**What and for whom**
- An outdoor propane fire pit table for patio owners: people sit round it in garden armchairs, put drinks on it, and light a real flame in the middle.
- Middle-priced; cost matters, but it must not feel flimsy. 20,000 a year.

**Size and looks**
- Top no more than 800 mm square, surface 550 to 700 mm high.
- No more than 30 kg without the cylinder.
- Sides look like woven wicker furniture and hide the cylinder.
- With the fire off, the middle closes flush (step under 1 mm). The cover lifts with one hand.

**Gas**
- Takes a standard 20 lb cylinder inside: 310 mm across, 455 mm high, 17 kg full, foot ring 190 to 203 mm across and 30 mm high, Type 1 coupling.
- The owner changes it without tools.
- Gas is regulated to 2.74 kPa.

**Fire**
- 10 to 15 kW at full; lowest setting no more than half of full.
- Lights from one control, without matches or mains power, with a push under 30 N.
- A turn alone must not open the gas. If the flame dies, the gas shuts by itself.

**Loads and environment**
- 200 kg spread over the surface round the fire.
- 500 N pressed down 30 mm in from a corner: no tipping, no lasting bend.
- 150 N pushed against the control.
- Stands outdoors; rain must not collect in the fire bowl.
- Can be tied to the ground.

**Safety**
- Leaked gas must not collect inside.
- Cylinder, hose and regulator stay below 50 °C.

# The design

**Cylinder under a central fire**

The cylinder sets the layout. A fire bowl of about 370 mm in the middle of an 800 mm top leaves 215 mm beside it, and the cylinder needs 310. It has to stand below the fire, so the height is a stack. The cylinder's shoulder rests on a plate 58 mm above the floor, which puts its top at 483 mm. To clear the plate, its 30 mm foot ring has to be lifted; at 32 mm of lift the top reaches 515. A heat baffle hangs at 531, the bowl's underside is at 573 and the surface at 625. At 550 mm high, the same stack would put the baffle inside the cylinder.

The top is 711 mm square. Four 20 mm square legs lean 5.4° outward in each side, so the feet stand wide under it.

**Frame, not box**

A folded sheet box could carry the top, but the cylinder needs more than half of one side's width open, over most of its height. That would leave a weak U. I use a welded frame of 20 x 1.2 mm tube under the top, with four bolted tube legs. The sides are then only cladding, in 0.6 mm steel.

Stone would suit the surface, but even 10 mm of it weighs about 9 kg against 2.6 kg for 1 mm steel, and takes the table past 30 kg. The steel top has a 26 mm skirt with a folded-in hem. It overhangs the frame by 95 mm, so two short tubes on each side reach out under it to the hem.

With 200 kg spread evenly, each 500 mm rail takes about 490 N: 490 × 500 / 8 = 31 N·m, or about 60 MPa. A 500 N corner load lies about 22 mm outside the line between the feet. It tips with 11 N·m, against 74 N·m from the table's own weight.

**Wicker that stands heat**

Woven resin looks right, but it needs hand work and sits close to a fire. Steel panels embossed with rounded strands give the pattern and stiffen the thin sheet. The strands rise 1.7 mm, under three sheet thicknesses, and stretch the sheet by about 7%.

The panels stop about 47 mm below the skirt, which lets heat out. The base is open below, because propane is heavier than air and must run out.

**Changing the cylinder**

One side is a door on two lift-off hinges, held by a magnet, and it swings 180°. The cylinder's foot ring drops into a 208 mm hole in the plate, and a wing screw clamps it. No tool is needed.

**Burner and bowl**

The bowl is a drawn stainless pan, 372 mm square and 40 mm deep. Its rim lies on a ledge in the top, and the lid stands on the same ledge outside the rim.

The jet is 2.1 mm. At 2.74 kPa propane leaves at about 54 m/s; 3.46 mm² × 0.8 × 54 m/s × 90 MJ/m³ gives about 13.4 kW. The valve's 4 mm hole in series brings that to 12.9 kW.

The burner is a square ring of 20 mm stainless tube with forty 3 mm ports. At 500 °C it grows 1.1 mm outward at its brackets, so these slide in slots on shoulder screws. Four 6 mm holes drain the pan. The baffle below spans 416 x 470 mm, wider than the pan, and its open corners let the water off.

**One knob for gas, spark and safety**

A needle valve gives fine control but no definite low setting. A tapered plug with three drilled holes does. The 1.4 mm low hole in series with the 2.1 mm jet passes 42% of full flow.

At off, a cross pin sits in a notch, so the knob turns only after a 2 mm push. At 2.6 mm a disc closes the spark switch, and at 3 mm a stem starts to lift the safety seat. A magnet fed by a thermocouple then holds the seat open. When the flame dies, the magnet lets go and a spring shuts the gas.

A piezo igniter gives one spark per push, which may come before gas has reached the ports. A battery module sparks for as long as the knob is held. The push is 15 N from the return spring, 2.6 N from the safety spring and 1 N from the switch: 18.6 N before friction.

**Processes at 20,000 a year**

- Panels, lid, brackets and plates pay for dies. They need one thickness each, round bends, and holes clear of the bends.
- The flange edges of lid and door have no hem, and left as cut they could cut a hand that carries either part. Both blanks are brushed on both faces before forming, which rounds these edges to 0.3 mm on the lid and 0.2 mm on the door. The coat goes over that.
- The top's window, well and outline come from a die; its skirt and hems are folded on a brake.
- Legs, rails and bars are sawn from stock tube; their holes are drilled in jigs. Rivet nuts give threads in the 1.2 mm walls.
- The pan is drawn, then pierced, with large corner radii.
- The valve body is forged brass, bored and lapped to its turned plug. The valve cap is die-cast zinc.
- Knobs and feet are moulded, with cores and draft.
- Steel outside is powder coated, except the chromed lifting ring; pan, burner and ignition cover are stainless.

Bought parts are the regulator and hose, gas connector and unions, magnet unit, thermocouple, electrode, spark switch and module with its cell, hinges, door magnet, seals, grommet, fasteners and lava rock.

**Order of assembly**

1. Weld and coat the top, legs, stand and door; set the rivet nuts.
2. Build the valve with its bracket, switch and spark module. Fix it in the control panel, join that to the baffle, and bolt the baffle under the top.
3. Fit burner, thermocouple and electrode in the pan. Lower it in, connect the gas and test for leaks.
4. Bolt on legs, door frame, stand and panels, then add cell and knob.
5. Fit and clamp the cylinder, hang the door, add rock and lay on the lid.

**Check against the brief**

- Top and height: met, 711 mm square and 625 mm high.
- Mass: met, 25 kg without the cylinder.
- Looks: met, with the wicker pattern on all four sides and the cylinder behind them; a 9 mm gap stays open on each side of the door.
- Flush cover: met, within 0.1 mm by its sizes. The cover weighs about 1.5 kg and lifts by one ring, which stands 54 mm above it.
- Cylinder: met. It fits, with 9 mm left under the control panel's channel at full lift, and needs no tool.
- Heat: met by calculation, 12.9 kW at the 2.74 kPa for which the regulator is bought, with low at 42%.
- Lighting: one control and a battery; push 18.6 N before friction, against a limit of 30 N. The return spring's 15 N is assumed: it is drawn as a plain sleeve, and its coils have yet to be worked out. Reliable lighting is to be tested. The ports carry about 46 W/mm², several times what such burners usually carry, so flame lift is likely. The ring needs more or larger ports before release.
- Turn lock: met by the notch. Flame-failure shut-off: to be tested.
- 200 kg: rails at about 60 MPa, where S235 yields at 235. Bending from the splayed legs, in rails and leg plates, is still to be added; the welded top is to be tested.
- Corner load: no tipping, met. I estimate about 1 mm of sag and no set, to be tested.
- 150 N on the control: the valve's bracket sees about 80 MPa. The push ends on the bought magnet unit, so this is to be tested.
- Rain: met, with four drains; how long the coats last outdoors is to be tested. Tie-down: met, with holes near each foot.
- Leaked gas: open base, met. Gas tightness and the 50 °C limit: to be tested.
- Cost: not costed.

There is one more weak spot, and it stays open. One door frame screw is awkward, because the hand meets the frame when tightening it. The screw and its tab have to move to where a hand has room.

design.py (build123d, millimetres) builds the pieces and their assembly, and ends with product, the parts list, where each made piece names the folder of its shop programs. Its other words: bodies: what moves as one, the first standing still; joins: how the copies of a body hold; joints: a tree, each at 0 in the pose drawn; after: joints that move first; holds_by: the pair that keeps a setting, or hand, or load; lifts_off: kept on by its weight, or free to be pulled out; loose: taken away before the rest moves; stops: copies that meet at the end of a range; followers: pushed along until they touch; springs: their two ends; cables: drawn only; order: each copy with the way it comes from, and how far; show: about six seconds of the product at work; comes_out: pulls right out; carries: the load of its use; yearly: how many are made in a year; spec: the ratings, loads, sizes and flows of such a product; turn: leaves its place by turning. Part 1 of 2:

FILE: design.py
"""Square propane fire pit table, 28 inch, with wicker-pattern panels and a push-and-turn safety valve."""
from functools import cache
from math import atan, cos, degrees, hypot, radians, sin, sqrt, tan

from build123d import *


# Sheet, tube walls and holes for fasteners
TOP_T, LID_T, PANEL_T, PAN_T, WALL = 1, 1, 0.6, 0.8, 1.2
LID_ROUND, DOOR_ROUND = 0.3, 0.2  # on the flange edges of the two parts that a hand carries
CLEAR_M4, CLEAR_M5, CLEAR_M6 = 4.5, 5.5, 6.6
PILOT, CLINCH_M4, CLINCH_M5 = 3.2, 5.4, 6.4  # for an ST4.2 tapping screw and for clinch nuts
NUT_D, NUT_HEAD, NUT_SINK, WASHER_T = 9.1, 1.5, 10, 1.6  # M6 rivet nuts and washers

# Top and lid
TOP, HEIGHT, SKIRT, WELL, LID = 711, 625, 26, 414, 412
WELL_DEPTH, LEDGE = 12, 16  # the ledge that carries pan and lid
LID_EDGE = WELL_DEPTH - 0.1  # the lid lies flush once both are coated
SEAM = 0.3  # folded corners keep a hairline seam; the top's are then welded shut and ground
HEM, HEM_R = 5, 1.5  # the skirt's edge is folded in
HEM_LENGTH = TOP - 2 * (2 * HEM_R + SEAM)
RING_R, RING_WIRE, RING_TURN, BASE_D, BASE_T = 22, 5.5, 26, 25, 5

# Legs; heights on a leg are measured along it from the floor
TUBE, TUBE_R = 20, 2
STANCE, LEAN = 307, 5.4  # from the middle to a leg's axis at the floor; the lean of each side
SPLAY = degrees(atan(sqrt(2) * tan(radians(LEAN))))  # a leg's lean along the diagonal
SLANT = atan(sin(radians(LEAN)))  # a leg's lean within a side, in radians
ANCHOR_D, ANCHORS = 5, ((30, 40), (40,))  # ground anchor holes in a leg's +X and +Y face
SOLE, SOLE_R, FOOT_DEPTH, FOOT_WALL = 4, 40, 14, 2  # push-in feet
RIB_R, RIB_PITCH, RIB_GRIP = 1.5, 8, 0.4  # the feet's ribs, and how far the leg squeezes each
FRAME, PLATE_T, PLATE_HOLE = 250, 3, 35  # the frame under the top and the legs' plates
OUTRIGGER, OUTRIGGER_X = 92, 200  # two tubes on each side carry the top's overhang
FRAME_Z = HEIGHT - TOP_T - TUBE
LEG_TOP = (FRAME_Z - PLATE_T) / cos(radians(SPLAY))
LEFT_NUTS, RIGHT_NUTS, STAND_NUT, LINTEL_NUT = (130, 500), (150, 480), 82, 578
LEGS = {  # turn about Z, and the rivet nuts in the +X and +Y face
    "Front leg": (0, LEFT_NUTS, (STAND_NUT, *RIGHT_NUTS)),
    "Right leg": (90, (STAND_NUT, *LEFT_NUTS), RIGHT_NUTS),
    "Catch leg": (180, (LINTEL_NUT,), (STAND_NUT, *RIGHT_NUTS)),
    "Hinge leg": (270, (STAND_NUT, *LEFT_NUTS), (LINTEL_NUT,)),
}

# Panels: X across, Y up the slope, Z outward
PANEL_Y, PANEL_H, NOTCH, NOTCH_Y = 57, 497, 110, 371
ROWS, ROW, WEAVE = 44, 11.1, 76  # rows of strands, their pitch, and the pitch along a row
STAKE, GROOVE, BORDER = 11, 1.2, 6  # between strands, between rows, and the plain edge
RISE, RAMP = 1.7, 2.2  # a strand's round crown and the run of its ends; the sheet stretches by 7%
FLANGE, PANEL_R, RELIEF, STAND_RELIEF = 18, 1.8, 2.2, 40  # the side flanges stop short of the stand's brackets
NOTCH_SCREW = (28, -9.5)  # its y and z on the control panel

# Door
DOOR_GAP, DOOR_SWING = 9, 180  # it passes over centre at 135 degrees, and its weight then holds it open against the leg
HINGES, KNUCKLE, LEAF_W, LEAF_T = (95, 500), 30, 15, 1.5  # lift-off hinges, up the slope
PIN_D, PIN_LENGTH, SOCKET_D = 5, 22, 5.4
LINTEL_T, LINTEL_TAB, LINTEL_LIP, LINTEL_GAP = 2, 28, 16, 3
LINTEL_Y = PANEL_Y + PANEL_H + LINTEL_GAP + LINTEL_T / 2
CATCH_X, CATCH_W, CATCH_DROP, MAGNET_LENGTH = -205, 24, 26, 20
STRIKE_Y, STRIKE_H, STRIKE_T = 420, 68, 1.5
PULL_D, PULL_H, PULL_RIM, PULL_Y, PLAIN_Y = 28, 19, 16, 440, 415

# Cylinder stand
RAIL_X, RAIL_Z, RAIL_LENGTH, RAIL_W, RAIL_H = 268, 41, 562, 10, 30
SEAT_Y, SEAT_W, SEAT_LIP = 105, 260, 24
SEAT_D, SEAT_T = 208, 2  # takes the weight of a 20 lb cylinder, and foot rings of 7.5 to 8 inches
CLAMP_RISE, CLAMP_LENGTH, BRACKET_T = 5, 50, 2
SEAT_Z, BAR_Y, BAR_LENGTH = RAIL_Z + RAIL_H / 2, (SEAT_W - RAIL_W) / 2, 2 * RAIL_X - RAIL_W
TANK_D, TANK_H, TANK_FOOT_D, TANK_FOOT, TANK_OUTLET = 310, 455, 200, 30, (0, 42, 375)  # 20 lb cylinder
ACME_D, ACME_PITCH = 33.3, 25.4 / 6  # Type 1 coupling, 1-5/16 Acme

# Pan and burner
PAN, PAN_RIM, PAN_DEPTH = 372, 408, 40
PAN_CORNER, PAN_R, RIM_R = 40, 8, 4
RIM_SCREW, DRAIN, DRAIN_D = 198.5, 160, 6
BURNER_R, BURNER_BEND, BURNER_Z = 120, 50, 592
BURNER_D, BURNER_WALL, BUTT = 20, 1, 0.1  # the tube's ends are butt welded
PORTS, PORT_PITCH, CORNER_PORTS, PORT_D, PORT_TILT = 8, 18, (25, 65), 3, 45  # in each side and each bend
STAYS, STAY_T, STAY_SCREW = (0, 90, 270), 1, 10
STAY_SLOT, STEP_D, STEP_H = (9, 5.8), 5.5, 1.2  # the hot ring grows 1.1 outward; its brackets slide on shoulder screws
VENTURI_D, VENTURI_H, SLIP = 20, 92, 0.1
SPIGOT_D, SPIGOT, SADDLE = 16, 6, 3.5  # its thin end is coped to the ring: below the ring's underside, and above it
THROAT_D, DIFFUSER_D, DIFFUSER, MIXER = 12, 14, 45, 24
AIR_D, AIR_Z, SHUTTER_SCREW = 11, 17, 30
SHUTTER_Z, SHUTTER_H, SHUTTER_T, SHUTTER_WRAP, SHUTTER_TURN = 22, 28, 0.5, 340, 68
SHUTTER_R = (VENTURI_D + SLIP) / 2
SHUTTER_BANDS = [  # the sleeve, its slot and its windows: angle from the screw, arc, z, height
    (0, SHUTTER_WRAP, SHUTTER_Z, SHUTTER_H), (-SHUTTER_TURN / 2, SHUTTER_TURN + 24, SHUTTER_SCREW, CLEAR_M4),
    *((angle, 66, AIR_Z, AIR_D) for angle in (-90, 90)),
]
JET_D, GAS_BORE = 2.1, 5.5  # 13.4 kW at 2.74 kPa
NOSE_D, NOSE, JET_THREAD, JET_AF, JET_HEX = 8, 15, 9, 18, 10
FINE_D, FINE_PITCH, FINE_RELIEF = 16, 1, (14.4, 2)  # M16 x 1; a relief is (diameter, width)
FLARE_D, FLARE_PITCH, FLARE_RELIEF = 15.875, 25.4 / 18, (13.8, 3)  # 3/8 SAE flare, 5/8-18 UNF
FLARE_TIP, FLARE_CONE, FLARE_LENGTH = 7.9, 2.7, 15.7
PROBE_R, PROBE_D, ELECTRODE_SCREW, SPARK_GAP = 100, 6, 12, 3  # the gap is set by bending the electrode's wire
COVER_R, COVER_W, COVER_H, COVER_LENGTH, COVER_T, COVER_SCREW = 93, 44, 43, 26, 1.2, 30
HOOD_W, HOOD, FLAP_W, FLAP_H = 36, 33, 16, 32  # the cover's roof reaches over the burner, and a flap bars its inner end
BAFFLE_W, BAFFLE_LENGTH, BAFFLE_T, GROMMET_D = 380, 470, 0.6, 20
LIP_X, LIP_H, LIP_LENGTH = 208, 15, 432  # the lips that stiffen the baffle
BAFFLE_SCREW, ARM_SCREWS, ARM_Y = 150, (-92, -190), 35
VENTURI_WAY = 30  # the pan lifts straight out with its venturi and shutter
ROCK, ROCK_EDGE = 43, 154
FLOOR_Z = HEIGHT - WELL_DEPTH - PAN_DEPTH + PAN_T

# Controls: X to the right, Y up, Z toward the user
CONTROL_X, CONTROL_Z, CONTROL_TOP, SILL_Y, SILL = -267, 471, 60, -43, 9
CONTROL_W = NOTCH - 0.6  # room for both coats and for the bends' tolerance
DIAL_W, DIAL_H, DIAL_R = 98, 78, 6
TICKS, SWEEP = (90, 180, 270), (98, 160)  # angles of the dial's marks
TICK_FROM, TICK_TO, MARK_W, MARK_DEPTH = 25, 32, 1.5, 0.3
KNOB_D, KNOB_SKIRT, KNOB_H, KNOB_GAP, GRIP_W, GRIP_R = 42, 6, 19, 9, 16, 130
CONTROL_T, DIAL_T, SPINDLE_HOLE, KNOB_WALL = 1, 0.8, 10, 2
KNOB_SEAT, KNOB_CLIP_T = 8, 0.3  # for a barbed spring clip that grips the D shaft
CHEEK, CHEEK_Y, ARM_H, ARM_TIP = 42, -22, 20, 7  # the sides of the channel that carries the valve
MOUNT_T, MOUNT_SCREWS, MOUNT_Z, VALVE_DEPTH = 2, (-8, 34), -1, 31
POINTER, POINTER_H = ((-3.5, 6), (3.5, 6), (0, 15)), 0.6  # on the side of the shaft's flat

# Pulse ignition, on a tongue of the valve's bracket
SWITCH_SCREW, MODULE_SCREW, TONGUE_W, TAB_T = (11, -24), (11, -52), 40, 1
SWITCH_H, PLUNGER_Y, PLUNGER, PLUNGER_TRAVEL = 6.4, -9.5, 6, 3.4
CELL_D, CELL_LENGTH, CELL_CAP_D, CELL_CAP = 14.3, 50.3, 18, 8  # AA cell under an M18 x 1 cap

# Valve, from the body's front face
BODY_D, BODY_LENGTH, STOCK = 24, 66, 2.5
EAR_X, EAR_T, BOSS_D, BOSS = 15, 13, 17, 21
REGISTER_D, REGISTER, REGISTER_PLAY = 22.5, 2, 0.05  # centres the cap on the plug's axis
TAPER_D, TAPER, TAPER_DEPTH, SAFETY_D, SAFETY_Z = 14, 1 / 8, 28, 6, -31
OUTLET_Z, INLET_Z, DUCT_D = -20.5, -39, 5
PIPE_D, PIPE_PITCH, PIPE_DRILL = 9.73, 25.4 / 28, 8.7  # Rp 1/8 pipe thread
PIPE_TAPPED, PIPE_DRILLED, UNION = 8.5, 10, 23
PLUG_LENGTH, GREASE, NECK_D, NECK, FORK_W, FORK_Z = 26, 0.04, 13, 9, 3.3, 1
SPINDLE_BORE, SPINDLE_BORE_Z, HOLLOW_D, HOLLOW = 8.2, -2.5, 7.2, 8.5
GUIDE_D = 25.4 / 8  # reamed for the stem, two diameters long
GLAND_D, GLAND_Z, GLAND = 5.5, -9.5, 2  # for a 3 x 1.5 O-ring
PLUG_PORTS = {90: 4, 135: 1.8, 180: 1.4}  # knob angle: hole, for high, middle and low
STROKE, DETENT, DISC_LIFT = 5, 2, 2  # the full push, the push that unlocks the knob, and the magnet unit's stroke
SPINDLE_D, SHAFT_D, FLAT = 8, 7.95, 2.5  # 8 x 6.5 D shaft
SPINDLE_TAIL, SPINDLE_TIP = 4.5, VALVE_DEPTH + KNOB_GAP + KNOB_H - KNOB_WALL
CROSS_D, CROSS_Z, CLIP_D, CLIP_W = 3, 8, 6, 0.8
STEM_D, STEM_LENGTH, STEM_HEAD_D, STEM_HEAD = 3.1, 31, 6.5, 1.5  # it stays 3 clear of the shut disc while the fire burns
CAP_D, CAP_H, TRACK_D, HUB_D, HUB = 26, 12, 21.6, 12, 8
DISC_Z, DISC_T, DISC_D = 26, 1.5, 24  # the disc on the spindle that presses the spark switch
RETURN_SPRING = (6.5, 0.7, 12)  # outside, wire, fitted length
CAN_Z, CAN_D, CAN, TAIL_D, TAIL = -43, 12, 12, 9, 14  # the magnet unit
CHAMBER_D, SHOULDER_Z, SEAL_T = 12.5, -50, 1.5  # the magnet nut clamps the unit's base and a copper washer on this shoulder
MAGNET_NUT_D, MAGNET_NUT_RELIEF = 18, (16.4, 2)  # M18 x 1
MAGNET_NUT_AF, MAGNET_NUT_HEX, MAGNET_NUT = 22, 10, 12
LEAD_D, LEAD_NUT = 8, 15  # M8 x 1

UP, DOWN = (Align.CENTER, Align.CENTER, Align.MIN), (Align.CENTER, Align.CENTER, Align.MAX)
CUT, FLIP = Mode.SUBTRACT, Rot(180, 0, 0)


# Features that many pieces share
def turn(*outline, axis=Plane.XY, mode=Mode.ADD):
    """Revolves an outline of (radius, height) about a plane's normal."""
    with BuildPart() as body:
        with BuildSketch(Plane.XZ):
            Polygon(*outline, align=None)
        revolve()
    add(axis * body.part, mode=mode)


def rod(d, start, end, axis=Plane.XY, mode=Mode.ADD):
    with Locations(axis.offset((start + end) / 2)):
        Cylinder(d / 2, abs(end - start), mode=mode)


def bore(d, start, end, axis=Plane.XY):
    rod(d, start, end, axis, CUT)


def drill(d, start, end, axis=Plane.XY):
    """A blind hole that ends in the drill's point."""
    tip = end + 0.3 * d * (1 if end > start else -1)
    turn((0, start), (d / 2, start), (d / 2, end), (0, tip), axis=axis, mode=CUT)


def pierce(holes):
    """Holes through one thin wall: (diameter, place)."""
    for d, place in holes:
        bore(d, -3, 3, Plane(place))


def hexagon(across, start, end, axis=Plane.XY, mode=Mode.ADD):
    with BuildSketch(axis.offset(start)) as outline:
        RegularPolygon(across / 2, 6, major_radius=False)
    extrude(outline.sketch, end - start, mode=mode)


def fold(plane, t, width, *middle):
    """Sheet bent along a middle line at an inside radius of t, equally wide each side of the plane."""
    line = [Vector(corner) for corner in middle]
    ways = [(b - a).normalized() for a, b in zip(line, line[1:])]
    across = [Vector(0, 0, t / 2).cross(a + b) / (1 + a.dot(b)) for a, b in zip(ways[:1] + ways, ways + ways[-1:])]
    left, right = ([corner + half * hand for corner, half in zip(line, across)] for hand in (1, -1))
    with BuildSketch(plane) as section:
        Polygon(*right, *reversed(left), align=None)
        for k in range(1, len(ways)):
            inside, outside = sorted((left[k], right[k]), key=ways[k - 1].dot)
            fillet(section.vertices().sort_by_distance(inside)[0], t)
            fillet(section.vertices().sort_by_distance(outside)[0], 2 * t)
    extrude(section.sketch, width / 2, both=True)


def mirrored(*half):
    return [*((-x, y) for x, y in reversed(half)), *half]


def square(size):
    return mirrored((size / 2, -size / 2), (size / 2, size / 2))


def tray(outline, depth, radius, inset):
    """The room within a flanged sheet's outer face, or within its inner face at an inset of one thickness."""
    with BuildPart() as form:
        with BuildSketch(Plane.XY.offset(-inset)):
            Polygon(*outline, align=None)
            if inset:
                offset(amount=-inset, kind=Kind.INTERSECTION)
        extrude(amount=-depth)
        fillet(form.edges().group_by(Axis.Z)[-1], radius - inset)
    return form.part


def facing(at, way):
    return Plane(at, z_dir=way).location


def half_width(y, gap):
    """From a side's middle to a line that keeps a gap from the leg, at y up the slope."""
    return STANCE - y * tan(SLANT) - (TUBE / 2 + gap) / cos(SLANT)


def at_leg(hand, height, gap):
    """A screw's place in a side, at its left (-1) or right (1) leg."""
    inward = Vector(-hand * cos(SLANT), -sin(SLANT))
    on_axis = Vector(hand * (STANCE - height * sin(SLANT)), height * cos(SLANT))
    return facing(on_axis + inward * (TUBE / 2 + gap), inward)


def on_hinge(y):
    """Where the door's axis passes y up the slope; Z points along the leg, X toward it and Y inward."""
    return Pos(half_width(y, DOOR_GAP / 2), y, (TUBE / 2 + FLANGE / 2 + RISE) / 2) * Rot(0, 0, degrees(SLANT)) * Rot(-90, 0, 0)


def leg_holes(on_x, on_y):
    return [facing((TUBE / 2, 0, z), (1, 0, 0)) for z in on_x] + [facing((0, TUBE / 2, z), (0, 1, 0)) for z in on_y]


# Places
QUARTERS = [Rot(0, 0, angle) for angle in (0, 90, 180, 270)]
NEAR_SIDE, FAR_SIDE, DOOR_SIDE, CONTROL_SIDE = (q * Pos(0, -STANCE) * Rot(90 - LEAN, 0, 0) for q in QUARTERS)
LEG_AT = {name: Rot(0, 0, leg[0]) * Location((-STANCE, -STANCE, 0), (-1, 1, 0), SPLAY) for name, leg in LEGS.items()}
PLATES = [q * Pos(-FRAME, -FRAME, FRAME_Z - PLATE_T) for q in QUARTERS]
OUTRIGGERS = [q * Pos(hand * OUTRIGGER_X, -FRAME - (TUBE + OUTRIGGER) / 2, FRAME_Z + TUBE / 2) for q in QUARTERS for hand in (-1, 1)]
RAIL_HOLES = [facing((hand * x, 0, -TUBE / 2), (0, 0, -1)) for x in (FRAME - PLATE_HOLE, BAFFLE_SCREW) for hand in (-1, 1)]
PANEL = Pos(0, PANEL_Y, FLANGE / 2)
HINGE_AT = [DOOR_SIDE * on_hinge(y) for y in HINGES]
CATCH = Pos(CATCH_X, -CATCH_DROP, FLANGE / 2 - PANEL_T - STRIKE_T - MAGNET_LENGTH)
LINTEL, PULL = DOOR_SIDE * Pos(0, LINTEL_Y), DOOR_SIDE * PANEL * Pos(CATCH_X, PULL_Y)
STRIKE = PANEL * Pos(CATCH_X, STRIKE_Y, -PANEL_T)
HANGERS = {hand: Pos(hand * (RAIL_X + RAIL_W / 2), STAND_NUT * cos(SLANT), -TUBE / 2 - NUT_HEAD) for hand in (-1, 1)}
TANK = Pos(0, SEAT_Y - (SEAT_D - TANK_FOOT_D) / 2, SEAT_Z + SEAT_T)
CLAMP = Pos(0, TANK.position.Y + TANK_FOOT_D / 2 + CLAMP_LENGTH, RAIL_Z + CLAMP_RISE) * Rot(-90, 0, 0)

TABLE, FLOOR = Pos(0, 0, HEIGHT), Pos(0, 0, FLOOR_Z)
VENTURI = Pos(-BURNER_R, 0, BURNER_Z - BURNER_D / 2 - VENTURI_H) * Rot(0, 0, 180)  # the shutter's screw faces the door
SIDE_PORTS = [Pos(BURNER_R, (k - (PORTS - 1) / 2) * PORT_PITCH) for k in range(PORTS)]
BEND_PORTS = [Pos(BURNER_R - BURNER_BEND, BURNER_R - BURNER_BEND) * Rot(0, 0, angle) * Pos(BURNER_BEND, 0) for angle in CORNER_PORTS]
PORT_AT = [q * at * Rot(0, -PORT_TILT, 0) * Pos(0, 0, BURNER_D / 2) for q in QUARTERS for at in SIDE_PORTS + BEND_PORTS]
STAY_AT = [Rot(0, 0, angle) * Pos(BURNER_R + BURNER_D / 2, 0) for angle in STAYS]
IGNITION = Rot(0, 0, 270) * Pos(0, -2 * PORT_PITCH)
PROBE = IGNITION * Pos(PROBE_R, -PORT_PITCH / 2)  # its tip stands in one port's flame
ELECTRODE = IGNITION * Pos(PROBE_R, PORT_PITCH / 2 - PORT_D)  # it sparks at the edge of the next port's jet
COVER, GROMMET = IGNITION * Pos(COVER_R, 0), IGNITION * Pos(PROBE_R, 0)
RIM_HOLES, BAFFLE_HOLES = PolarLocations(RIM_SCREW, 4).locations, GridLocations(2 * BAFFLE_SCREW, 2 * FRAME, 2, 2).locations
STAY_HOLES = [stay * Pos(STAY_SCREW, 0) for stay in STAY_AT]
ELECTRODE_HOLES, COVER_HOLES = [ELECTRODE * Pos(-ELECTRODE_SCREW, 0)], [COVER * Pos(0, hand * COVER_SCREW) for hand in (-1, 1)]
ARM_HOLES = [Pos(x, hand * ARM_Y) for x in ARM_SCREWS for hand in (-1, 1)]

CONTROL = Plane((CONTROL_X, 0, CONTROL_Z), x_dir=(0, -1, 0), z_dir=(-1, 0, 0)).location
BAFFLE, VALVE = Pos(0, 0, CONTROL_Z + CONTROL_TOP), CONTROL * Pos(0, 0, -VALVE_DEPTH)
NOTCH_HOLES = [facing((hand * CONTROL_W / 2, *NOTCH_SCREW), (hand, 0, 0)) for hand in (-1, 1)]
MOUNT_HOLES = [facing((hand * CONTROL_W / 2, y, MOUNT_Z), (hand, 0, 0)) for hand in (-1, 1) for y in MOUNT_SCREWS]
EARS, SWITCH_HOLES, MODULE_HOLES = ([Pos(*at) for at in mirrored(screw_at)] for screw_at in ((EAR_X, 0), SWITCH_SCREW, MODULE_SCREW))
CELL_MOUTH = facing((-38, MODULE_SCREW[1] - 26, -10), (-1, 0, 0))  # on the spark module; it faces the door
INLET, OUTLET = facing((-BOSS, 0, INLET_Z), (-1, 0, 0)), facing((0, -BOSS, OUTLET_Z), (0, -1, 0))
PLUG_HOLES = [(d, Rot(0, 0, -angle) * facing((0, 0, OUTLET_Z), (0, -1, 0))) for angle, d in PLUG_PORTS.items()]
UNIONS = [VALVE * port * Pos(0, 0, UNION) for port in (INLET, OUTLET)]
LINE_SPAN = (VENTURI * Pos(0, 0, -JET_HEX - FLARE_LENGTH)).position - UNIONS[1].position
HOSE_SPAN = UNIONS[0].position - (TANK * Pos(*TANK_OUTLET)).position
REGULATOR = TANK * Plane(TANK_OUTLET, x_dir=(HOSE_SPAN.X, 0, HOSE_SPAN.Z), z_dir=(0, 1, 0)).location

# Holes in the pressed pieces
TOP_HOLES = [(CLINCH_M4, at * Pos(0, 0, -WELL_DEPTH)) for at in RIM_HOLES]
PANEL_HOLES = [(CLEAR_M6, PANEL.inverse() * at_leg(hand, z, NUT_HEAD)) for hand, nuts in ((-1, LEFT_NUTS), (1, RIGHT_NUTS)) for z in nuts]
NOTCHED_HOLES = PANEL_HOLES + [(CLEAR_M5 + 1, (CONTROL_SIDE * PANEL).inverse() * CONTROL * at) for at in NOTCH_HOLES]
DOOR_HOLES = [(CLEAR_M4, Pos(CATCH_X, PULL_Y))]
FLOOR_HOLES = [
    (VENTURI_D + 3, Pos(-BURNER_R, 0)), (PROBE_D + 0.4, PROBE), (PROBE_D + 0.4, ELECTRODE),
    *((CLEAR_M4, at) for at in STAY_HOLES + ELECTRODE_HOLES + COVER_HOLES),
    *((DRAIN_D, q * Pos(DRAIN, DRAIN)) for q in QUARTERS),
]
PAN_HOLES = [(CLEAR_M4 + 1, at) for at in RIM_HOLES] + [(d, at * Pos(0, 0, -PAN_DEPTH)) for d, at in FLOOR_HOLES]


# Top and lid
def top_form(inset):
    with BuildPart() as form:
        add(tray(square(TOP), SKIRT - HEM_R, 2 * TOP_T, inset))
        Box(WELL + 2 * inset, WELL + 2 * inset, WELL_DEPTH + inset, align=DOWN, mode=CUT)
        floor, _, mouth = form.edges(Select.LAST).group_by(Axis.Z)
        fillet(mouth, 2 * TOP_T - inset)
        fillet(floor, TOP_T + inset)
    return form.part


def top_window():  # the ledges are mitred so that they fold from one blank
    mouth = WELL / 2 + 2 * TOP_T
    wall_end = mouth - WELL_DEPTH - 3 * TOP_T
    mitre = [(WELL / 2 - LEDGE, wall_end - LEDGE + TOP_T), (WELL / 2 - TOP_T, wall_end), (mouth, wall_end)]
    corner = [*mitre, (mouth, mouth), *((y, x) for x, y in reversed(mitre))]
    return [(q * Pos(x, y)).position for q in QUARTERS for x, y in corner]

def make_tabletop():
    with BuildPart() as top:
        add(top_form(0))
        add(top_form(TOP_T), mode=CUT)
        with BuildSketch():
            Polygon(*top_window(), align=None)
            with Locations(square(TOP)):
                Rectangle(2 * (TOP_T + SEAM), 2 * (TOP_T + SEAM))
        extrude(amount=-SKIRT, mode=CUT)
        with Locations(square(TOP)):  # bend reliefs
            Box(4 * TOP_T, 4 * TOP_T, 2 * TOP_T, align=DOWN, mode=CUT)
        pierce(TOP_HOLES)
        with BuildSketch(Plane.XZ, Plane.YZ):  # the hems
            with Locations((TOP / 2 - HEM_R, HEM_R - SKIRT)):
                Circle(HEM_R)
                Circle(HEM_R - TOP_T, mode=CUT)
                Rectangle(2 * HEM_R, HEM_R, align=(Align.CENTER, Align.MIN), mode=CUT)
                with Locations((-HEM_R, 0)):
                    Rectangle(TOP_T, HEM, align=Align.MIN)
            mirror(about=Plane.YZ)
        extrude(amount=HEM_LENGTH / 2, both=True)
    return top.part


def box_tube(plane, w, h, length):
    with BuildSketch(plane) as section:
        RectangleRounded(w, h, TUBE_R)
        offset(amount=-WALL, mode=CUT)
    extrude(section.sketch, length / 2, both=True)


def make_top_rail():  # the inner holes take the baffle's nuts in two rails and vent the others
    with BuildPart() as rail:
        box_tube(Plane.YZ, TUBE, TUBE, 2 * (FRAME + TUBE))
        for hand in (-1, 1):
            split(bisect_by=Plane((hand * FRAME, 0, 0), z_dir=(-hand, -1, 0)))
        with Locations(RAIL_HOLES):
            CounterSinkHole(NUT_D / 2, NUT_SINK / 2, 2 * WALL, 90)
    return rail.part


def make_outrigger():
    with BuildPart() as tube:
        box_tube(Plane.XZ, TUBE, TUBE, OUTRIGGER)
    return tube.part


def make_lid():
    with BuildPart() as lid:
        add(tray(square(LID), LID_EDGE, 2 * LID_T, 0))
        add(tray(square(LID), LID_EDGE, 2 * LID_T, LID_T), mode=CUT)
        with Locations(square(LID)):
            Box(2 * (LID_T + SEAM), 2 * (LID_T + SEAM), LID_EDGE, align=DOWN, mode=CUT)
        fillet(lid.edges().group_by(Axis.Z)[0], LID_ROUND)
        Hole(CLEAR_M4 / 2)
    return lid.part


def make_lid_ring():
    with BuildPart() as ring:
        Torus(RING_R, RING_WIRE / 2)
    return ring.part


def make_ring_base():
    with BuildPart() as base:
        Cylinder(BASE_D / 2, BASE_T, align=UP)
        Hole(2)  # M4
    return base.part


# Legs
def leg(name):
    with BuildPart() as tube:
        box_tube(Plane.XY.offset(SOLE + HEIGHT / 2), TUBE, TUBE, HEIGHT)
        split(bisect_by=Plane((0, 0, LEG_TOP), z_dir=(tan(radians(LEAN)), tan(radians(LEAN)), -1)))
        pierce((NUT_D, at) for at in leg_holes(*LEGS[name][1:]))
        pierce((ANCHOR_D, at) for at in leg_holes(*ANCHORS))
    return tube.part


def make_front_leg():
    return leg("Front leg")


def make_right_leg():
    return leg("Right leg")


def make_catch_leg():
    return leg("Catch leg")


def make_hinge_leg():
    return leg("Hinge leg")


def make_leg_plate():
    edge = TUBE / 2 + 3
    far = PLATE_HOLE + edge
    with BuildPart() as plate:
        with BuildSketch() as outline:
            Polygon((-edge, -edge), (far, -edge), (far, edge), (edge, far), (-edge, far), align=None)
            fillet(outline.vertices(), PLATE_T)
        extrude(amount=PLATE_T)
        with Locations((PLATE_HOLE, 0), (0, PLATE_HOLE)):
            Hole(CLEAR_M6 / 2)
    return plate.part


def make_foot():
    inside = TUBE - 2 * WALL
    grip = inside - 0.4
    with BuildPart() as foot:
        with BuildSketch(Plane.XY.offset(SOLE)):
            RectangleRounded(TUBE, TUBE, TUBE_R)
        extrude(amount=-SOLE)
        with Locations((0, 0, SOLE_R / cos(radians(SPLAY)))):  # a domed sole stands at any lean
            Sphere(SOLE_R, rotation=(90, 0, 0), mode=Mode.INTERSECT)
        with BuildSketch(Plane.XY.offset(SOLE)):
            RectangleRounded(grip, grip, TUBE_R)
        extrude(amount=FOOT_DEPTH, taper=1)
        with Locations([q * Pos(inside / 2 + RIB_GRIP - RIB_R, hand * RIB_PITCH / 2, SOLE) for q in QUARTERS for hand in (-1, 1)]):
            Cone(RIB_R, RIB_R - RIB_GRIP / 2, FOOT_DEPTH - 2, align=UP)
        with BuildSketch(Plane.XY.offset(SOLE + FOOT_DEPTH).reverse()):
            RectangleRounded(grip - 2 * FOOT_WALL, grip - 2 * FOOT_WALL, 1.5)
        extrude(amount=FOOT_DEPTH + 1, taper=1, mode=CUT)
        fillet(foot.edges(Select.LAST).group_by(Axis.Z)[0], 1)
    return foot.part


# Panels and door
def panel_outline(gap, notched=False):
    right = [(half_width(PANEL_Y + y, gap), y) for y in (0, PANEL_H)]
    return mirrored(*right, *([(NOTCH / 2, PANEL_H), (NOTCH / 2, NOTCH_Y + 2)] if notched else []))


def plain_panel(gap, notched=False):
    outline = panel_outline(gap, notched)
    with BuildPart() as panel:
        add(tray(outline, FLANGE, PANEL_R, 0))
        add(tray(outline, FLANGE, PANEL_R, PANEL_T), mode=CUT)
        with BuildSketch():
            with Locations([corner for corner in outline if corner[1] in (0, PANEL_H)]):
                Rectangle(2 * RELIEF, 2 * RELIEF)
            if notched:  # the control panel's sill covers the notch's lower edge
                with Locations((0, NOTCH_Y)):
                    Rectangle(NOTCH + 2 * RELIEF, RELIEF, align=(Align.CENTER, Align.MIN))
        extrude(amount=-FLANGE, mode=CUT)
        if gap < DOOR_GAP:
            with Locations((0, RELIEF + STAND_RELIEF / 2, -RELIEF)):
                Box(2 * STANCE, STAND_RELIEF, FLANGE, align=DOWN, mode=CUT)
        else:  # the door
            fillet(panel.edges().group_by(Axis.Z)[0], DOOR_ROUND)
    return panel.part


@cache
def strand(length, inset):
    """The room within a strand's outer face, or within its inner face at an inset of one thickness."""
    radius = ((ROW - GROOVE) ** 2 / 4 + RISE**2) / (2 * RISE)
    with BuildPart() as boss:
        with Locations(facing((0, 0, RISE - radius), (1, 0, 0))):
            Cylinder(radius - inset, length + RAMP, rotation=(0, 0, 90))
        split(bisect_by=Plane.XY.offset(-inset))
        for hand in (-1, 1):
            split(bisect_by=Plane((hand * length / 2, 0, 0), z_dir=(-hand * RISE, 0, -RAMP)).offset(inset))
    return boss.part


def strands(gap, plain, inset):
    """The embossed strands, each row half a weave on from the last. plain: (left, right, bottom) of a patch without any."""
    bosses = []
    for row in range(ROWS):
        y = PANEL_H / 2 + (row - (ROWS - 1) / 2) * ROW
        edge = half_width(PANEL_Y + y, gap) - BORDER
        fields = [(-edge, plain[0]), (plain[1], edge)] if plain and y + ROW / 2 > plain[2] else [(-edge, edge)]
        for left, right in fields:
            for stake in ((k + row % 2 / 2) * WEAVE for k in range(-5, 5)):
                start, end = max(stake + STAKE / 2, left), min(stake + WEAVE - STAKE / 2, right)
                if end - start > 3 * RAMP:
                    bosses.append(Pos((start + end) / 2, y) * strand(end - start, inset))
    return bosses


def wicker(gap, notched, plain, holes):
    with BuildPart() as panel:
        add(plain_panel(gap, notched))
        pierce(holes)
        add(strands(gap, plain, 0))
        add(strands(gap, plain, PANEL_T), mode=CUT)
    return panel.part


SIDE_PANEL = (NUT_HEAD, False, None, PANEL_HOLES)
NOTCHED_PANEL = (NUT_HEAD, True, (-NOTCH / 2 - 3, NOTCH / 2 + 3, NOTCH_Y), NOTCHED_HOLES)
DOOR_PANEL = (DOOR_GAP, False, (CATCH_X - PULL_D / 2, CATCH_X + PULL_D / 2, PLAIN_Y), DOOR_HOLES)


def make_side_panel():
    return wicker(*SIDE_PANEL)


def make_notched_panel():
    return wicker(*NOTCHED_PANEL)


def make_door():
    return wicker(*DOOR_PANEL)


def make_strike_plate():  # backs the knob and meets the magnet
    with BuildPart() as plate:
        with BuildSketch():
            RectangleRounded(CATCH_W, STRIKE_H, 4, align=(Align.CENTER, Align.MIN))
        extrude(amount=-STRIKE_T)
        pierce([(CLEAR_M4, Pos(0, PULL_Y - STRIKE_Y))])
    return plate.part


def make_door_frame():
    gap, back = NUT_HEAD + LINTEL_T / 2, CATCH.position.Z - LINTEL_T / 2
    with BuildPart() as frame:
        fold(Plane.XY, LINTEL_T, FLANGE, *mirrored(*((half_width(LINTEL_Y + y, gap), y) for y in (0, LINTEL_TAB))))
        fold(Plane.YZ, LINTEL_T, CATCH_W - 2 * CATCH_X, (0, 0), (0, back), (-LINTEL_LIP, back))
        fold(Plane.YZ.offset(CATCH_X), LINTEL_T, CATCH_W, (-LINTEL_LIP, back), (-CATCH_DROP - 9, back))
        pierce((CLEAR_M6, Pos(0, -LINTEL_Y) * at_leg(hand, LINTEL_NUT, gap)) for hand in (-1, 1))
        pierce([(CLEAR_M4, CATCH)])
    return frame.part


def make_door_knob():
    with BuildPart() as knob:
        with BuildSketch(Plane.XZ) as outline:
            with BuildLine():
                Polyline((0, PULL_H), (0, 0), (4.5, 0), (4.8, PULL_RIM), (PULL_D / 2, PULL_RIM), (PULL_D / 2, PULL_RIM + 2))
                TangentArc((0, PULL_H), (PULL_D / 2, PULL_RIM + 2), tangent=(1, 0))
            make_face()
            fillet(outline.vertices().sort_by_distance((5, PULL_RIM))[0], 1.5)
            fillet(outline.vertices().sort_by_distance((PULL_D / 2, PULL_H))[0], 1)
        revolve()
        Cone(PILOT / 2 + 0.2, PILOT / 2, PULL_RIM - 0.5, align=UP, mode=CUT)
    return knob.part


# Cylinder stand
def make_stand_rail():
    with BuildPart() as rail:
        box_tube(Plane.YZ, RAIL_W, RAIL_H, RAIL_LENGTH)
    return rail.part


def make_stand_bar():  # the hole takes the wing screw's nut in one bar and vents the other
    with BuildPart() as bar:
        box_tube(Plane.YZ, RAIL_W, RAIL_H, BAR_LENGTH)
        with Locations(facing((0, 0, CLAMP_RISE), (0, 1, 0))):
            Hole(NUT_D / 2)
    return bar.part


def make_cylinder_plate():
    lip = RAIL_X + RAIL_W / 2 + SEAT_T / 2
    with BuildPart() as plate:
        fold(Plane.XZ, SEAT_T, SEAT_W, *mirrored((lip, SEAT_T / 2), (lip, -SEAT_LIP)))
        Hole(SEAT_D / 2)
    return plate.part


def stand_bracket(hand):
    hole, middle = STANCE - STAND_NUT * sin(SLANT) - RAIL_X - RAIL_W / 2, BRACKET_T / 2
    with BuildPart() as bracket:
        fold(Plane.XZ, BRACKET_T, 20, (hand * (hole + 6.3), -middle), (hand * middle, -middle), (hand * middle, -20))
        fillet(bracket.edges().filter_by(Axis.Z).group_by(Axis((0, 0, 0), (hand, 0, 0)))[-1], 8)
        with BuildSketch(Plane.YZ):
            with Locations((-11, -22)):
                RectangleRounded(42, 28, 3)
        extrude(amount=hand * BRACKET_T)
        pierce([(CLEAR_M6, Pos(hand * hole, 0))])
    return bracket.part


def make_left_bracket():
    return stand_bracket(-1)


def make_right_bracket():
    return stand_bracket(1)


# Pan and burner
def pan_form(inset):
    """The room above the pan's outer face, or above its inner face at an inset of one thickness."""
    with BuildPart() as form:
        with BuildSketch(Plane.XY.offset(inset)):
            RectangleRounded(PAN - 2 * inset, PAN - 2 * inset, PAN_CORNER - inset)
        extrude(amount=-PAN_DEPTH)
        fillet(form.edges().group_by(Axis.Z)[0], PAN_R - inset)
        with Locations((0, 0, inset)):
            Box(PAN + 4 * PAN_DEPTH, PAN + 4 * PAN_DEPTH, PAN_DEPTH, align=UP)
        fillet(form.faces().filter_by(Axis.Z).sort_by(Axis.Z)[1].inner_wires()[0].edges(), RIM_R + inset)
    return form.part


def make_pan():
    with BuildPart() as pan:
        add(pan_form(0))
        add(pan_form(PAN_T), mode=CUT)
        with BuildSketch():
            RectangleRounded(PAN_RIM, PAN_RIM, PAN_CORNER)
        extrude(amount=2 * PAN_DEPTH, both=True, mode=Mode.INTERSECT)
        pierce(PAN_HOLES)
    return pan.part


def make_burner_ring():
    with BuildPart() as burner:
        with BuildLine():
            bends = [(q * Pos(BURNER_R, BURNER_R)).position for q in QUARTERS]
            FilletPolyline((BURNER_R, BUTT / 2), *bends, (BURNER_R, -BUTT / 2), radius=BURNER_BEND)
        with BuildSketch(Plane((BURNER_R, BUTT / 2, 0), z_dir=(0, 1, 0))):
            Circle(BURNER_D / 2)
            Circle(BURNER_D / 2 - BURNER_WALL, mode=CUT)
        sweep()
        with Locations(PORT_AT):
            Hole(PORT_D / 2, 2 * BURNER_WALL)
        with Locations((-BURNER_R, 0)):
            Cylinder(DIFFUSER_D / 2, BURNER_D, align=DOWN, mode=CUT)
    return burner.part


def make_burner_bracket():
    with BuildPart() as bracket:
        fold(Plane.XZ, STAY_T, 16, (STAY_SCREW + 8, STAY_T / 2), (STAY_T / 2, STAY_T / 2), (STAY_T / 2, BURNER_Z - FLOOR_Z + 2))
        fillet(bracket.edges().filter_by(Axis.Z).group_by(Axis.X)[-1] + bracket.edges().filter_by(Axis.X).group_by(Axis.Z)[-1], 2)
        with BuildSketch():
            with Locations((STAY_SCREW, 0)):
                SlotOverall(*STAY_SLOT)
        extrude(amount=STAY_T, mode=CUT)
    return bracket.part


def make_venturi():
    top = VENTURI_H + SADDLE
    with BuildPart() as venturi:
        rod(VENTURI_D, 0, VENTURI_H - SPIGOT)
        rod(SPIGOT_D, 0, top)
        bore(BURNER_D, -SPIGOT_D, SPIGOT_D, Plane(facing((0, 0, VENTURI_H + BURNER_D / 2), (0, 1, 0))))
        turn((0, 0), (THROAT_D / 2, 0), (THROAT_D / 2, top - DIFFUSER), (DIFFUSER_D / 2, top), (0, top), mode=CUT)
        drill(FINE_D - FINE_PITCH, 0, MIXER)
        bore(FINE_D, 0, JET_THREAD + 2)
        with Locations(facing((0, 0, AIR_Z), (1, 0, 0))):
            Hole(AIR_D / 2)
        bore(4, 0, VENTURI_D, Plane(facing((0, 0, SHUTTER_SCREW), (0, -1, 0))))  # M4
    return venturi.part


def make_air_shutter():
    """A sleeve that turns on the venturi until its windows cover the air holes; a screw in its slot clamps it."""
    with BuildPart() as shutter:
        for middle, arc, z, height in SHUTTER_BANDS:
            with BuildSketch(Plane.XZ.rotated((0, 0, middle - 90 - arc / 2))):
                with Locations((SHUTTER_R + SHUTTER_T / 2, z)):
                    Rectangle(SHUTTER_T, height)
            revolve(revolution_arc=arc, mode=Mode.ADD if arc == SHUTTER_WRAP else CUT)
    return shutter.part


def thread(d, relief, length, axis=Plane.XY):
    """A male thread that stands on a shoulder, with its relief and its chamfer."""
    root, width = relief[0] / 2, relief[1]
    turn((0, 0), (root, 0), (root, width), (d / 2, width), (d / 2, length - 1), (d / 2 - 1, length), (0, length), axis=axis)


def flare(shoulder):
    thread(FLARE_D, FLARE_RELIEF, FLARE_LENGTH - FLARE_CONE, shoulder)
    with Locations(shoulder.offset(FLARE_LENGTH)):
        Cone(FLARE_TIP / 2 + FLARE_CONE, FLARE_TIP / 2, FLARE_CONE, align=DOWN)


def make_orifice():
    with BuildPart() as orifice:
        hexagon(JET_AF, -JET_HEX, 0)
        thread(FINE_D, FINE_RELIEF, JET_THREAD)
        rod(NOSE_D, 0, NOSE)
        flare(Plane.XY.offset(-JET_HEX).reverse())
        drill(GAS_BORE, -JET_HEX - FLARE_LENGTH, NOSE - 2 * JET_D)
        Hole(JET_D / 2)
    return orifice.part


def make_ignition_cover():
    """A cage over electrode, probe and their two ports, with no opening that a rock would pass."""
    side, foot, end = COVER_W / 2, COVER_T / 2, -COVER_LENGTH / 2 - 3
    with BuildPart() as cover:
        fold(Plane.YZ, COVER_T, COVER_LENGTH, *mirrored((side, COVER_H - foot), (side, foot), (COVER_SCREW + 7, foot)))
        fillet(cover.edges().filter_by(Axis.Z).group_by(lambda edge: abs(edge.center().Y))[-1], 3)
        fold(Plane.XZ, COVER_T, FLAP_W, (0, COVER_H - foot), (end, COVER_H - foot), (end, COVER_H - FLAP_H))
        with BuildSketch(Plane.XY.offset(COVER_H)):
            RectangleRounded(HOOD, HOOD_W, 3, align=(Align.MIN, Align.CENTER))
        extrude(amount=-COVER_T)
        pierce((CLEAR_M4, Pos(0, hand * COVER_SCREW)) for hand in (-1, 1))
        with BuildSketch(Plane.XY.offset(COVER_H)):
            with Locations(((HOOD - COVER_LENGTH / 2) / 2, 0)), GridLocations(10, 0, 4, 1):
                SlotOverall(HOOD_W - 8, 5, rotation=90)
        extrude(amount=-COVER_T, mode=CUT)
    return cover.part


def make_heat_baffle():
    """It hangs from the top's frame and hides the whole pan from cylinder, regulator and hose."""
    side, top = BAFFLE_LENGTH / 2, FRAME_Z - BAFFLE.position.Z - BAFFLE_T / 2
    with BuildPart() as baffle:
        fold(Plane.YZ, BAFFLE_T, BAFFLE_W, *mirrored((side, BAFFLE_T / 2), (side, top), (FRAME + TUBE / 2, top)))
        fillet(baffle.edges().filter_by(Axis.Z).group_by(lambda edge: abs(edge.center().Y))[-1], 4)
        fold(Plane.XZ, BAFFLE_T, LIP_LENGTH, *mirrored((LIP_X, BAFFLE_T / 2), (LIP_X, LIP_H)))
        with Locations(BAFFLE_HOLES):
            Hole(CLEAR_M6 / 2)
        pierce([(GROMMET_D, GROMMET), (VENTURI_WAY, Pos(-BURNER_R, 0)), *((CLEAR_M4, at) for at in ARM_HOLES)])
    return baffle.part

# Controls
def make_control_panel():
    """A face with a sill, on a channel that reaches back to the baffle and carries the valve between its cheeks."""
    middle, arm, front = CONTROL_T / 2, max(ARM_SCREWS) - CONTROL_X + 12, 2.5 * CONTROL_T
    cheek, top = CONTROL_W / 2 - middle, CONTROL_TOP - middle
    with BuildPart() as panel:
        fold(Plane.YZ, CONTROL_T, CONTROL_W, (SILL_Y + middle, SILL), (SILL_Y + middle, -middle), (top, -middle), (top, -front))
        with Locations(mirrored((CONTROL_W / 2, CONTROL_TOP))):
            Box(6 * CONTROL_T, 6 * CONTROL_T, front, align=DOWN, mode=CUT)
        fold(Plane.XY.offset(-(front + arm) / 2), CONTROL_T, arm - front, *mirrored((cheek, top), (cheek, CHEEK_Y)))
        with BuildSketch(Plane.YZ):  # room for the hose, and for the cylinder's collar as it is lifted in
            Polygon((SILL_Y, -CHEEK), (SILL_Y, -arm), (CONTROL_TOP - ARM_TIP, -arm), (CONTROL_TOP - ARM_H, -CHEEK), align=None)
        extrude(amount=CONTROL_W, both=True, mode=CUT)
        fillet(panel.edges().filter_by(Axis.X).filter_by(lambda edge: edge.center().Z < 1 - CHEEK and edge.center().Y < top - 5), 4)
        pierce([(SPINDLE_HOLE, Pos()), *((CLINCH_M5, at) for at in NOTCH_HOLES)])
        pierce((CLEAR_M4, Pos(0, 0, -VALVE_DEPTH) * at) for at in MOUNT_HOLES)
        pierce((CLEAR_M4, CONTROL.inverse() * BAFFLE * at) for at in ARM_HOLES)
        pierce([(VENTURI_WAY, CONTROL.inverse() * BAFFLE * Pos(-BURNER_R, 0))])
    return panel.part


def make_dial_plate():
    with BuildPart() as dial:
        with BuildSketch():
            RectangleRounded(DIAL_W, DIAL_H, DIAL_R)
            Circle(SPINDLE_HOLE / 2, mode=CUT)
        extrude(amount=DIAL_T)
        with BuildLine(mode=Mode.PRIVATE) as sweep_line:
            CenterArc((0, 0), TICK_TO, SWEEP[0], SWEEP[1] - SWEEP[0])
        with BuildSketch(Plane.XY.offset(DIAL_T)):  # off, high and low, and the sweep in which it lights
            SlotArc(sweep_line.edge(), MARK_W)
            with Locations([Rot(0, 0, angle) * Pos((TICK_FROM + TICK_TO) / 2, 0) for angle in TICKS]):
                SlotCenterToCenter(TICK_TO - TICK_FROM, MARK_W)
        extrude(amount=-MARK_DEPTH, mode=CUT)
    return dial.part


def d_section(start, end, play, mode=CUT):
    with BuildSketch(Plane.XY.offset(start)) as section:
        Circle((SHAFT_D + play) / 2)
        split(bisect_by=Plane.XZ.offset(-FLAT - play / 2))
    extrude(section.sketch, end - start, mode=mode)


def knob_form(inset):
    with BuildPart() as form:
        with BuildSketch():
            Circle(KNOB_D / 2 - 2 - inset)
            for hand in (-1, 1):
                with Locations((hand * (GRIP_R - GRIP_W / 2), 0)):
                    Circle(GRIP_R - inset, mode=Mode.INTERSECT)
        extrude(amount=KNOB_H - inset, taper=1.5)
        fillet(form.edges().filter_by_position(Axis.Z, 1, KNOB_H), 2.5 - inset)
        with BuildSketch(Plane.XZ) as skirt:
            Polygon((0, 0), (KNOB_D / 2 - inset, 0), (KNOB_D / 2 - 0.2 - inset, KNOB_SKIRT - inset), (0, KNOB_SKIRT - inset), align=None)
            fillet(skirt.vertices().sort_by(Axis.X)[2], 0.8)
        revolve()
        fillet(form.faces().filter_by(Axis.Z).sort_by(Axis.Z)[1].inner_wires()[0].edges(), 0.8)
    return form.part


def make_control_knob():
    hub = KNOB_H - KNOB_WALL - KNOB_SEAT
    with BuildPart() as knob:
        add(knob_form(0))
        add(knob_form(KNOB_WALL), mode=CUT)
        with BuildSketch(Plane.XY.offset(KNOB_H)) as pointer:
            Polygon(*POINTER, align=None)
            fillet(pointer.vertices(), 0.5)
        extrude(amount=POINTER_H)
        with Locations((0, 0, hub)):
            Cone(6.3, 6.5, KNOB_SEAT + 1, align=UP)
        d_section(hub, hub + KNOB_SEAT, 2 * KNOB_CLIP_T)
    return knob.part


def make_valve_bracket():
    side = CONTROL_W / 2 - CONTROL_T - MOUNT_T / 2
    with BuildPart() as bracket:
        fold(Plane.XZ.offset(-sum(MOUNT_SCREWS) / 2), MOUNT_T, 66, *mirrored((side, CAP_H + MOUNT_T / 2), (side, MOUNT_Z - 8)))
        fillet(bracket.edges().filter_by(Axis.X).group_by(Axis.Z)[0], 4)
        with BuildSketch(Plane.XY.offset(CAP_H)):
            RectangleRounded(TONGUE_W, 8 - MODULE_SCREW[1], 4, align=(Align.CENTER, Align.MAX))
        extrude(amount=MOUNT_T)
        pierce((CLEAR_M4, at * Pos(0, 0, -MOUNT_T)) for at in MOUNT_HOLES)
        Hole(HUB_D / 2 + 0.1)
        with Locations(EARS + SWITCH_HOLES + MODULE_HOLES):
            Hole(CLEAR_M4 / 2)
    return bracket.part


# Valve
def valve_forging():
    """The body as forged, with stock on both ends; the dies part across X."""
    draft = tan(radians(5))

    def end_face(at, inward):
        for hand in (-1, 1):
            split(bisect_by=Plane(at, z_dir=Vector(inward) + Vector(hand * draft, 0, 0)))

    with BuildPart() as forging:
        with BuildSketch():
            Ellipse(EAR_X + 5, BODY_D / 2 + 3)
        extrude(amount=2 * EAR_T, both=True)
        end_face((0, 0, -EAR_T), (0, 0, 1))
        with BuildSketch(Plane.XZ):  # the barrel flares into the flange
            with BuildLine():
                blend = TangentArc((BODY_D / 2, -EAR_T - 2), (BODY_D / 2 + 2.5, 1.5 - EAR_T), tangent=(0, 1))
                Polyline(blend @ 1, (0, 0), (0, -2 * BODY_LENGTH), (BODY_D / 2, -2 * BODY_LENGTH), blend @ 0)
            make_face()
        revolve()
        turn((0, -BOSS), (BOSS_D / 2 + BOSS * draft, -BOSS), (BOSS_D / 2, 0), (0, 0), axis=Plane(INLET))
        rod(BOSS_D, -BOSS, 1, Plane(OUTLET))
        end_face((0, 0, STOCK), (0, 0, -1))
        end_face((0, 0, -BODY_LENGTH - STOCK), (0, 0, 1))
        end_face(OUTLET.position, (0, 1, 0))
    return forging.part


def make_valve_body():
    with BuildPart() as body:
        add(valve_forging())
        Box(4 * BOSS, 4 * BOSS, BODY_LENGTH, align=DOWN, mode=Mode.INTERSECT)
        add(Pos(0, 0, -REGISTER) * ring(4 * BOSS, REGISTER_D - REGISTER_PLAY, REGISTER), mode=CUT)
        Cone((TAPER_D - TAPER * TAPER_DEPTH) / 2, TAPER_D / 2, TAPER_DEPTH, align=DOWN, mode=CUT)
        Hole(SAFETY_D / 2)
        bore(CHAMBER_D, -BODY_LENGTH, SAFETY_Z)
        bore(MAGNET_NUT_D - FINE_PITCH, -BODY_LENGTH, SHOULDER_Z)
        bore(MAGNET_NUT_D, -BODY_LENGTH, MAGNET_NUT + 0.5 - BODY_LENGTH)
        for port in (Plane(INLET), Plane(OUTLET)):
            bore(PIPE_D, 1, -PIPE_TAPPED, port)
            drill(PIPE_DRILL, 0, -PIPE_DRILLED, port)
            bore(DUCT_D, 0, -BOSS, port)
        with Locations(EARS):
            Hole(2, EAR_T + 3)  # M4
    return body.part


def make_valve_plug():
    with BuildPart() as plug:
        Cone((TAPER_D - GREASE - TAPER * PLUG_LENGTH) / 2, (TAPER_D - GREASE) / 2, PLUG_LENGTH, align=DOWN)
        rod(NECK_D, 0, NECK)
        Hole(GUIDE_D / 2)
        bore(SPINDLE_BORE, NECK, SPINDLE_BORE_Z)
        bore(HOLLOW_D, NECK, GLAND_Z)  # centres the spring
        bore(GLAND_D, GLAND_Z, GLAND_Z - GLAND)
        bore(HOLLOW_D, -PLUG_LENGTH, HOLLOW - PLUG_LENGTH)
        with Locations((0, 0, FORK_Z)):
            Box(FORK_W, 2 * NECK_D, NECK, align=UP, mode=CUT)
        for d, at in PLUG_HOLES:
            bore(d, 0, TAPER_D, Plane(at))
    return plug.part


def make_spindle():
    with BuildPart() as spindle:
        rod(SHAFT_D, SPINDLE_TAIL, SPINDLE_TIP)
        chamfer(spindle.edges().sort_by(Axis.Z)[-1], 0.5)
        bore(SPINDLE_D, DISC_Z + DISC_T, DISC_Z + DISC_T + CLIP_W)
        rod(CLIP_D, DISC_Z + DISC_T, DISC_Z + DISC_T + CLIP_W)
        with Locations((0, FLAT + SPINDLE_D / 2, DISC_Z)):
            Box(SPINDLE_D, SPINDLE_D, SPINDLE_TIP, align=UP, mode=CUT)
        with Locations(facing((0, 0, CROSS_Z), (0, 1, 0))):
            Hole((CROSS_D - 0.02) / 2)
    return spindle.part


def make_valve_stem():
    with BuildPart() as stem:
        rod(STEM_D, -STEM_LENGTH, 0)
        chamfer(stem.edges().sort_by(Axis.Z)[0], 0.5)
        rod(STEM_HEAD_D, 0, STEM_HEAD)
    return stem.part


def cap_casting():
    """The cross pin runs half a turn between two ribs. It locks in a notch at off, passes under a land only while the knob
    is pushed, and rises behind the land into the track from high to low."""
    notch, base = CROSS_Z + CROSS_D / 2, Plane.XY.offset(-REGISTER)
    with BuildPart() as cap:
        with BuildSketch(base):
            SlotCenterToCenter(2 * EAR_X, 9)
        extrude(amount=REGISTER + CAP_H, taper=1.5)
        with Locations((0, 0, CAP_H)):
            Cone(HUB_D / 2, HUB_D / 2 - 0.2, HUB, align=UP)
        with Locations(base):
            Cone(CAP_D / 2, CAP_D / 2 - 0.3, REGISTER + CAP_H, align=UP)
            Cone(TRACK_D / 2, TRACK_D / 2 - 0.3, REGISTER + notch - DETENT, align=UP, mode=CUT)
        with BuildSketch(Plane.XY.offset(notch - DETENT).reverse()):
            with Locations((CROSS_D / 2 + 1.5, 0)):
                Rectangle(3, TRACK_D + 1)
        extrude(amount=notch - DETENT - FORK_Z, taper=2)
        Cone(NECK_D / 2 + 0.8, NECK_D / 2 + 0.4, notch, align=UP, mode=CUT)
        with BuildSketch(Plane.XY.offset(notch)):
            with Locations((CROSS_D / 2, FORK_W / 2)):
                Rectangle(TRACK_D, TRACK_D, align=Align.MAX)
                Rectangle(FORK_W, TRACK_D, align=(Align.MAX, Align.MIN))
            Circle(TRACK_D / 2 - 0.3, mode=Mode.INTERSECT)
        extrude(amount=-DETENT, mode=CUT)
        with Locations((0, 0, notch)):
            Cone(SPINDLE_D / 2 - 0.3, SPINDLE_D / 2 - 0.7, CAP_H + HUB - notch, align=UP, mode=CUT)
        with Locations(base), Locations(EARS):
            Cone(CLEAR_M4 / 2 + 0.4, CLEAR_M4 / 2, REGISTER + CAP_H, align=UP, mode=CUT)
    return cap.part


def make_valve_cap():
    with BuildPart() as cap:
        add(cap_casting())
        bore(REGISTER_D, -REGISTER, 0.5)
        Hole(SPINDLE_D / 2)
    return cap.part


def make_magnet_nut():
    with BuildPart() as nut:
        hexagon(MAGNET_NUT_AF, -MAGNET_NUT_HEX, 0)
        thread(MAGNET_NUT_D, MAGNET_NUT_RELIEF, MAGNET_NUT)
        Hole(LEAD_D / 2)  # M8 x 1, for the thermocouple's lead
        bore(TAIL_D + SLIP, MAGNET_NUT, MAGNET_NUT - TAIL - 0.5)
    return nut.part


def make_spark_disc():
    """Presses the spark switch at any angle while the knob is held in; the switch pushes the same way as the return spring."""
    with BuildPart() as disc:
        Cylinder(DISC_D / 2, DISC_T, align=UP)
        d_section(0, DISC_T, 0.2)
    return disc.part


def ring(outside, inside, height):
    with BuildPart() as body:
        Cylinder(outside / 2, height, align=UP)
        Hole(inside / 2)
    return body.part


def make_return_spring():
    outside, wire, length = RETURN_SPRING
    return ring(outside, outside - 2 * wire, length)


# Bought parts
def screw(d, length, head, height, key=0, point=0):
    with BuildPart() as body:
        Cylinder(head / 2, height, align=UP)
        fillet(body.edges().sort_by(Axis.Z)[-1], height * (0.9 if key else 0.5))
        turn((0, 0), (d / 2, 0), (d / 2, (point or d / 10) - length), (0.4 if point else 0.4 * d, -length), (0, -length))
        if key:
            hexagon(key, height / 3, height, mode=CUT)
        else:
            with Locations((0, 0, height)), PolarLocations(0, 2, angular_range=180):
                Box(d, d / 5, height, mode=CUT)
    return body.part


def make_shoulder_screw():
    with BuildPart() as body:
        turn((0, -6), (2, -6), (2, 0), (STEP_D / 2, 0), (STEP_D / 2, STEP_H), (4.25, STEP_H), (4.25, STEP_H + 2.4), (0, STEP_H + 2.4))
        with Locations((0, 0, STEP_H + 1.2)):
            Box(10, 1, 2, align=UP, mode=CUT)
    return body.part


def make_rivet_nut():
    with BuildPart() as nut:
        turn((3, NUT_HEAD), (6.5, NUT_HEAD), (6.5, 0), (NUT_D / 2, 0), (NUT_D / 2, -12), (3, -12))
    return nut.part


def make_flush_rivet_nut():
    with BuildPart() as nut:
        turn((3, 0), (NUT_SINK / 2, 0), (NUT_D / 2, (NUT_D - NUT_SINK) / 2), (NUT_D / 2, -12), (3, -12))
    return nut.part


def clinch_nut(d, shank, across):
    with BuildPart() as nut:
        rod(across, 0, 2)
        rod(shank, -0.9, 0)
        Hole(d / 2)
    return nut.part


def hex_nut(d, across, height, flange=0):
    with BuildPart() as nut:
        hexagon(across, 0, height)
        if flange:
            rod(flange, 0, 1)
        Hole(d / 2)
    return nut.part
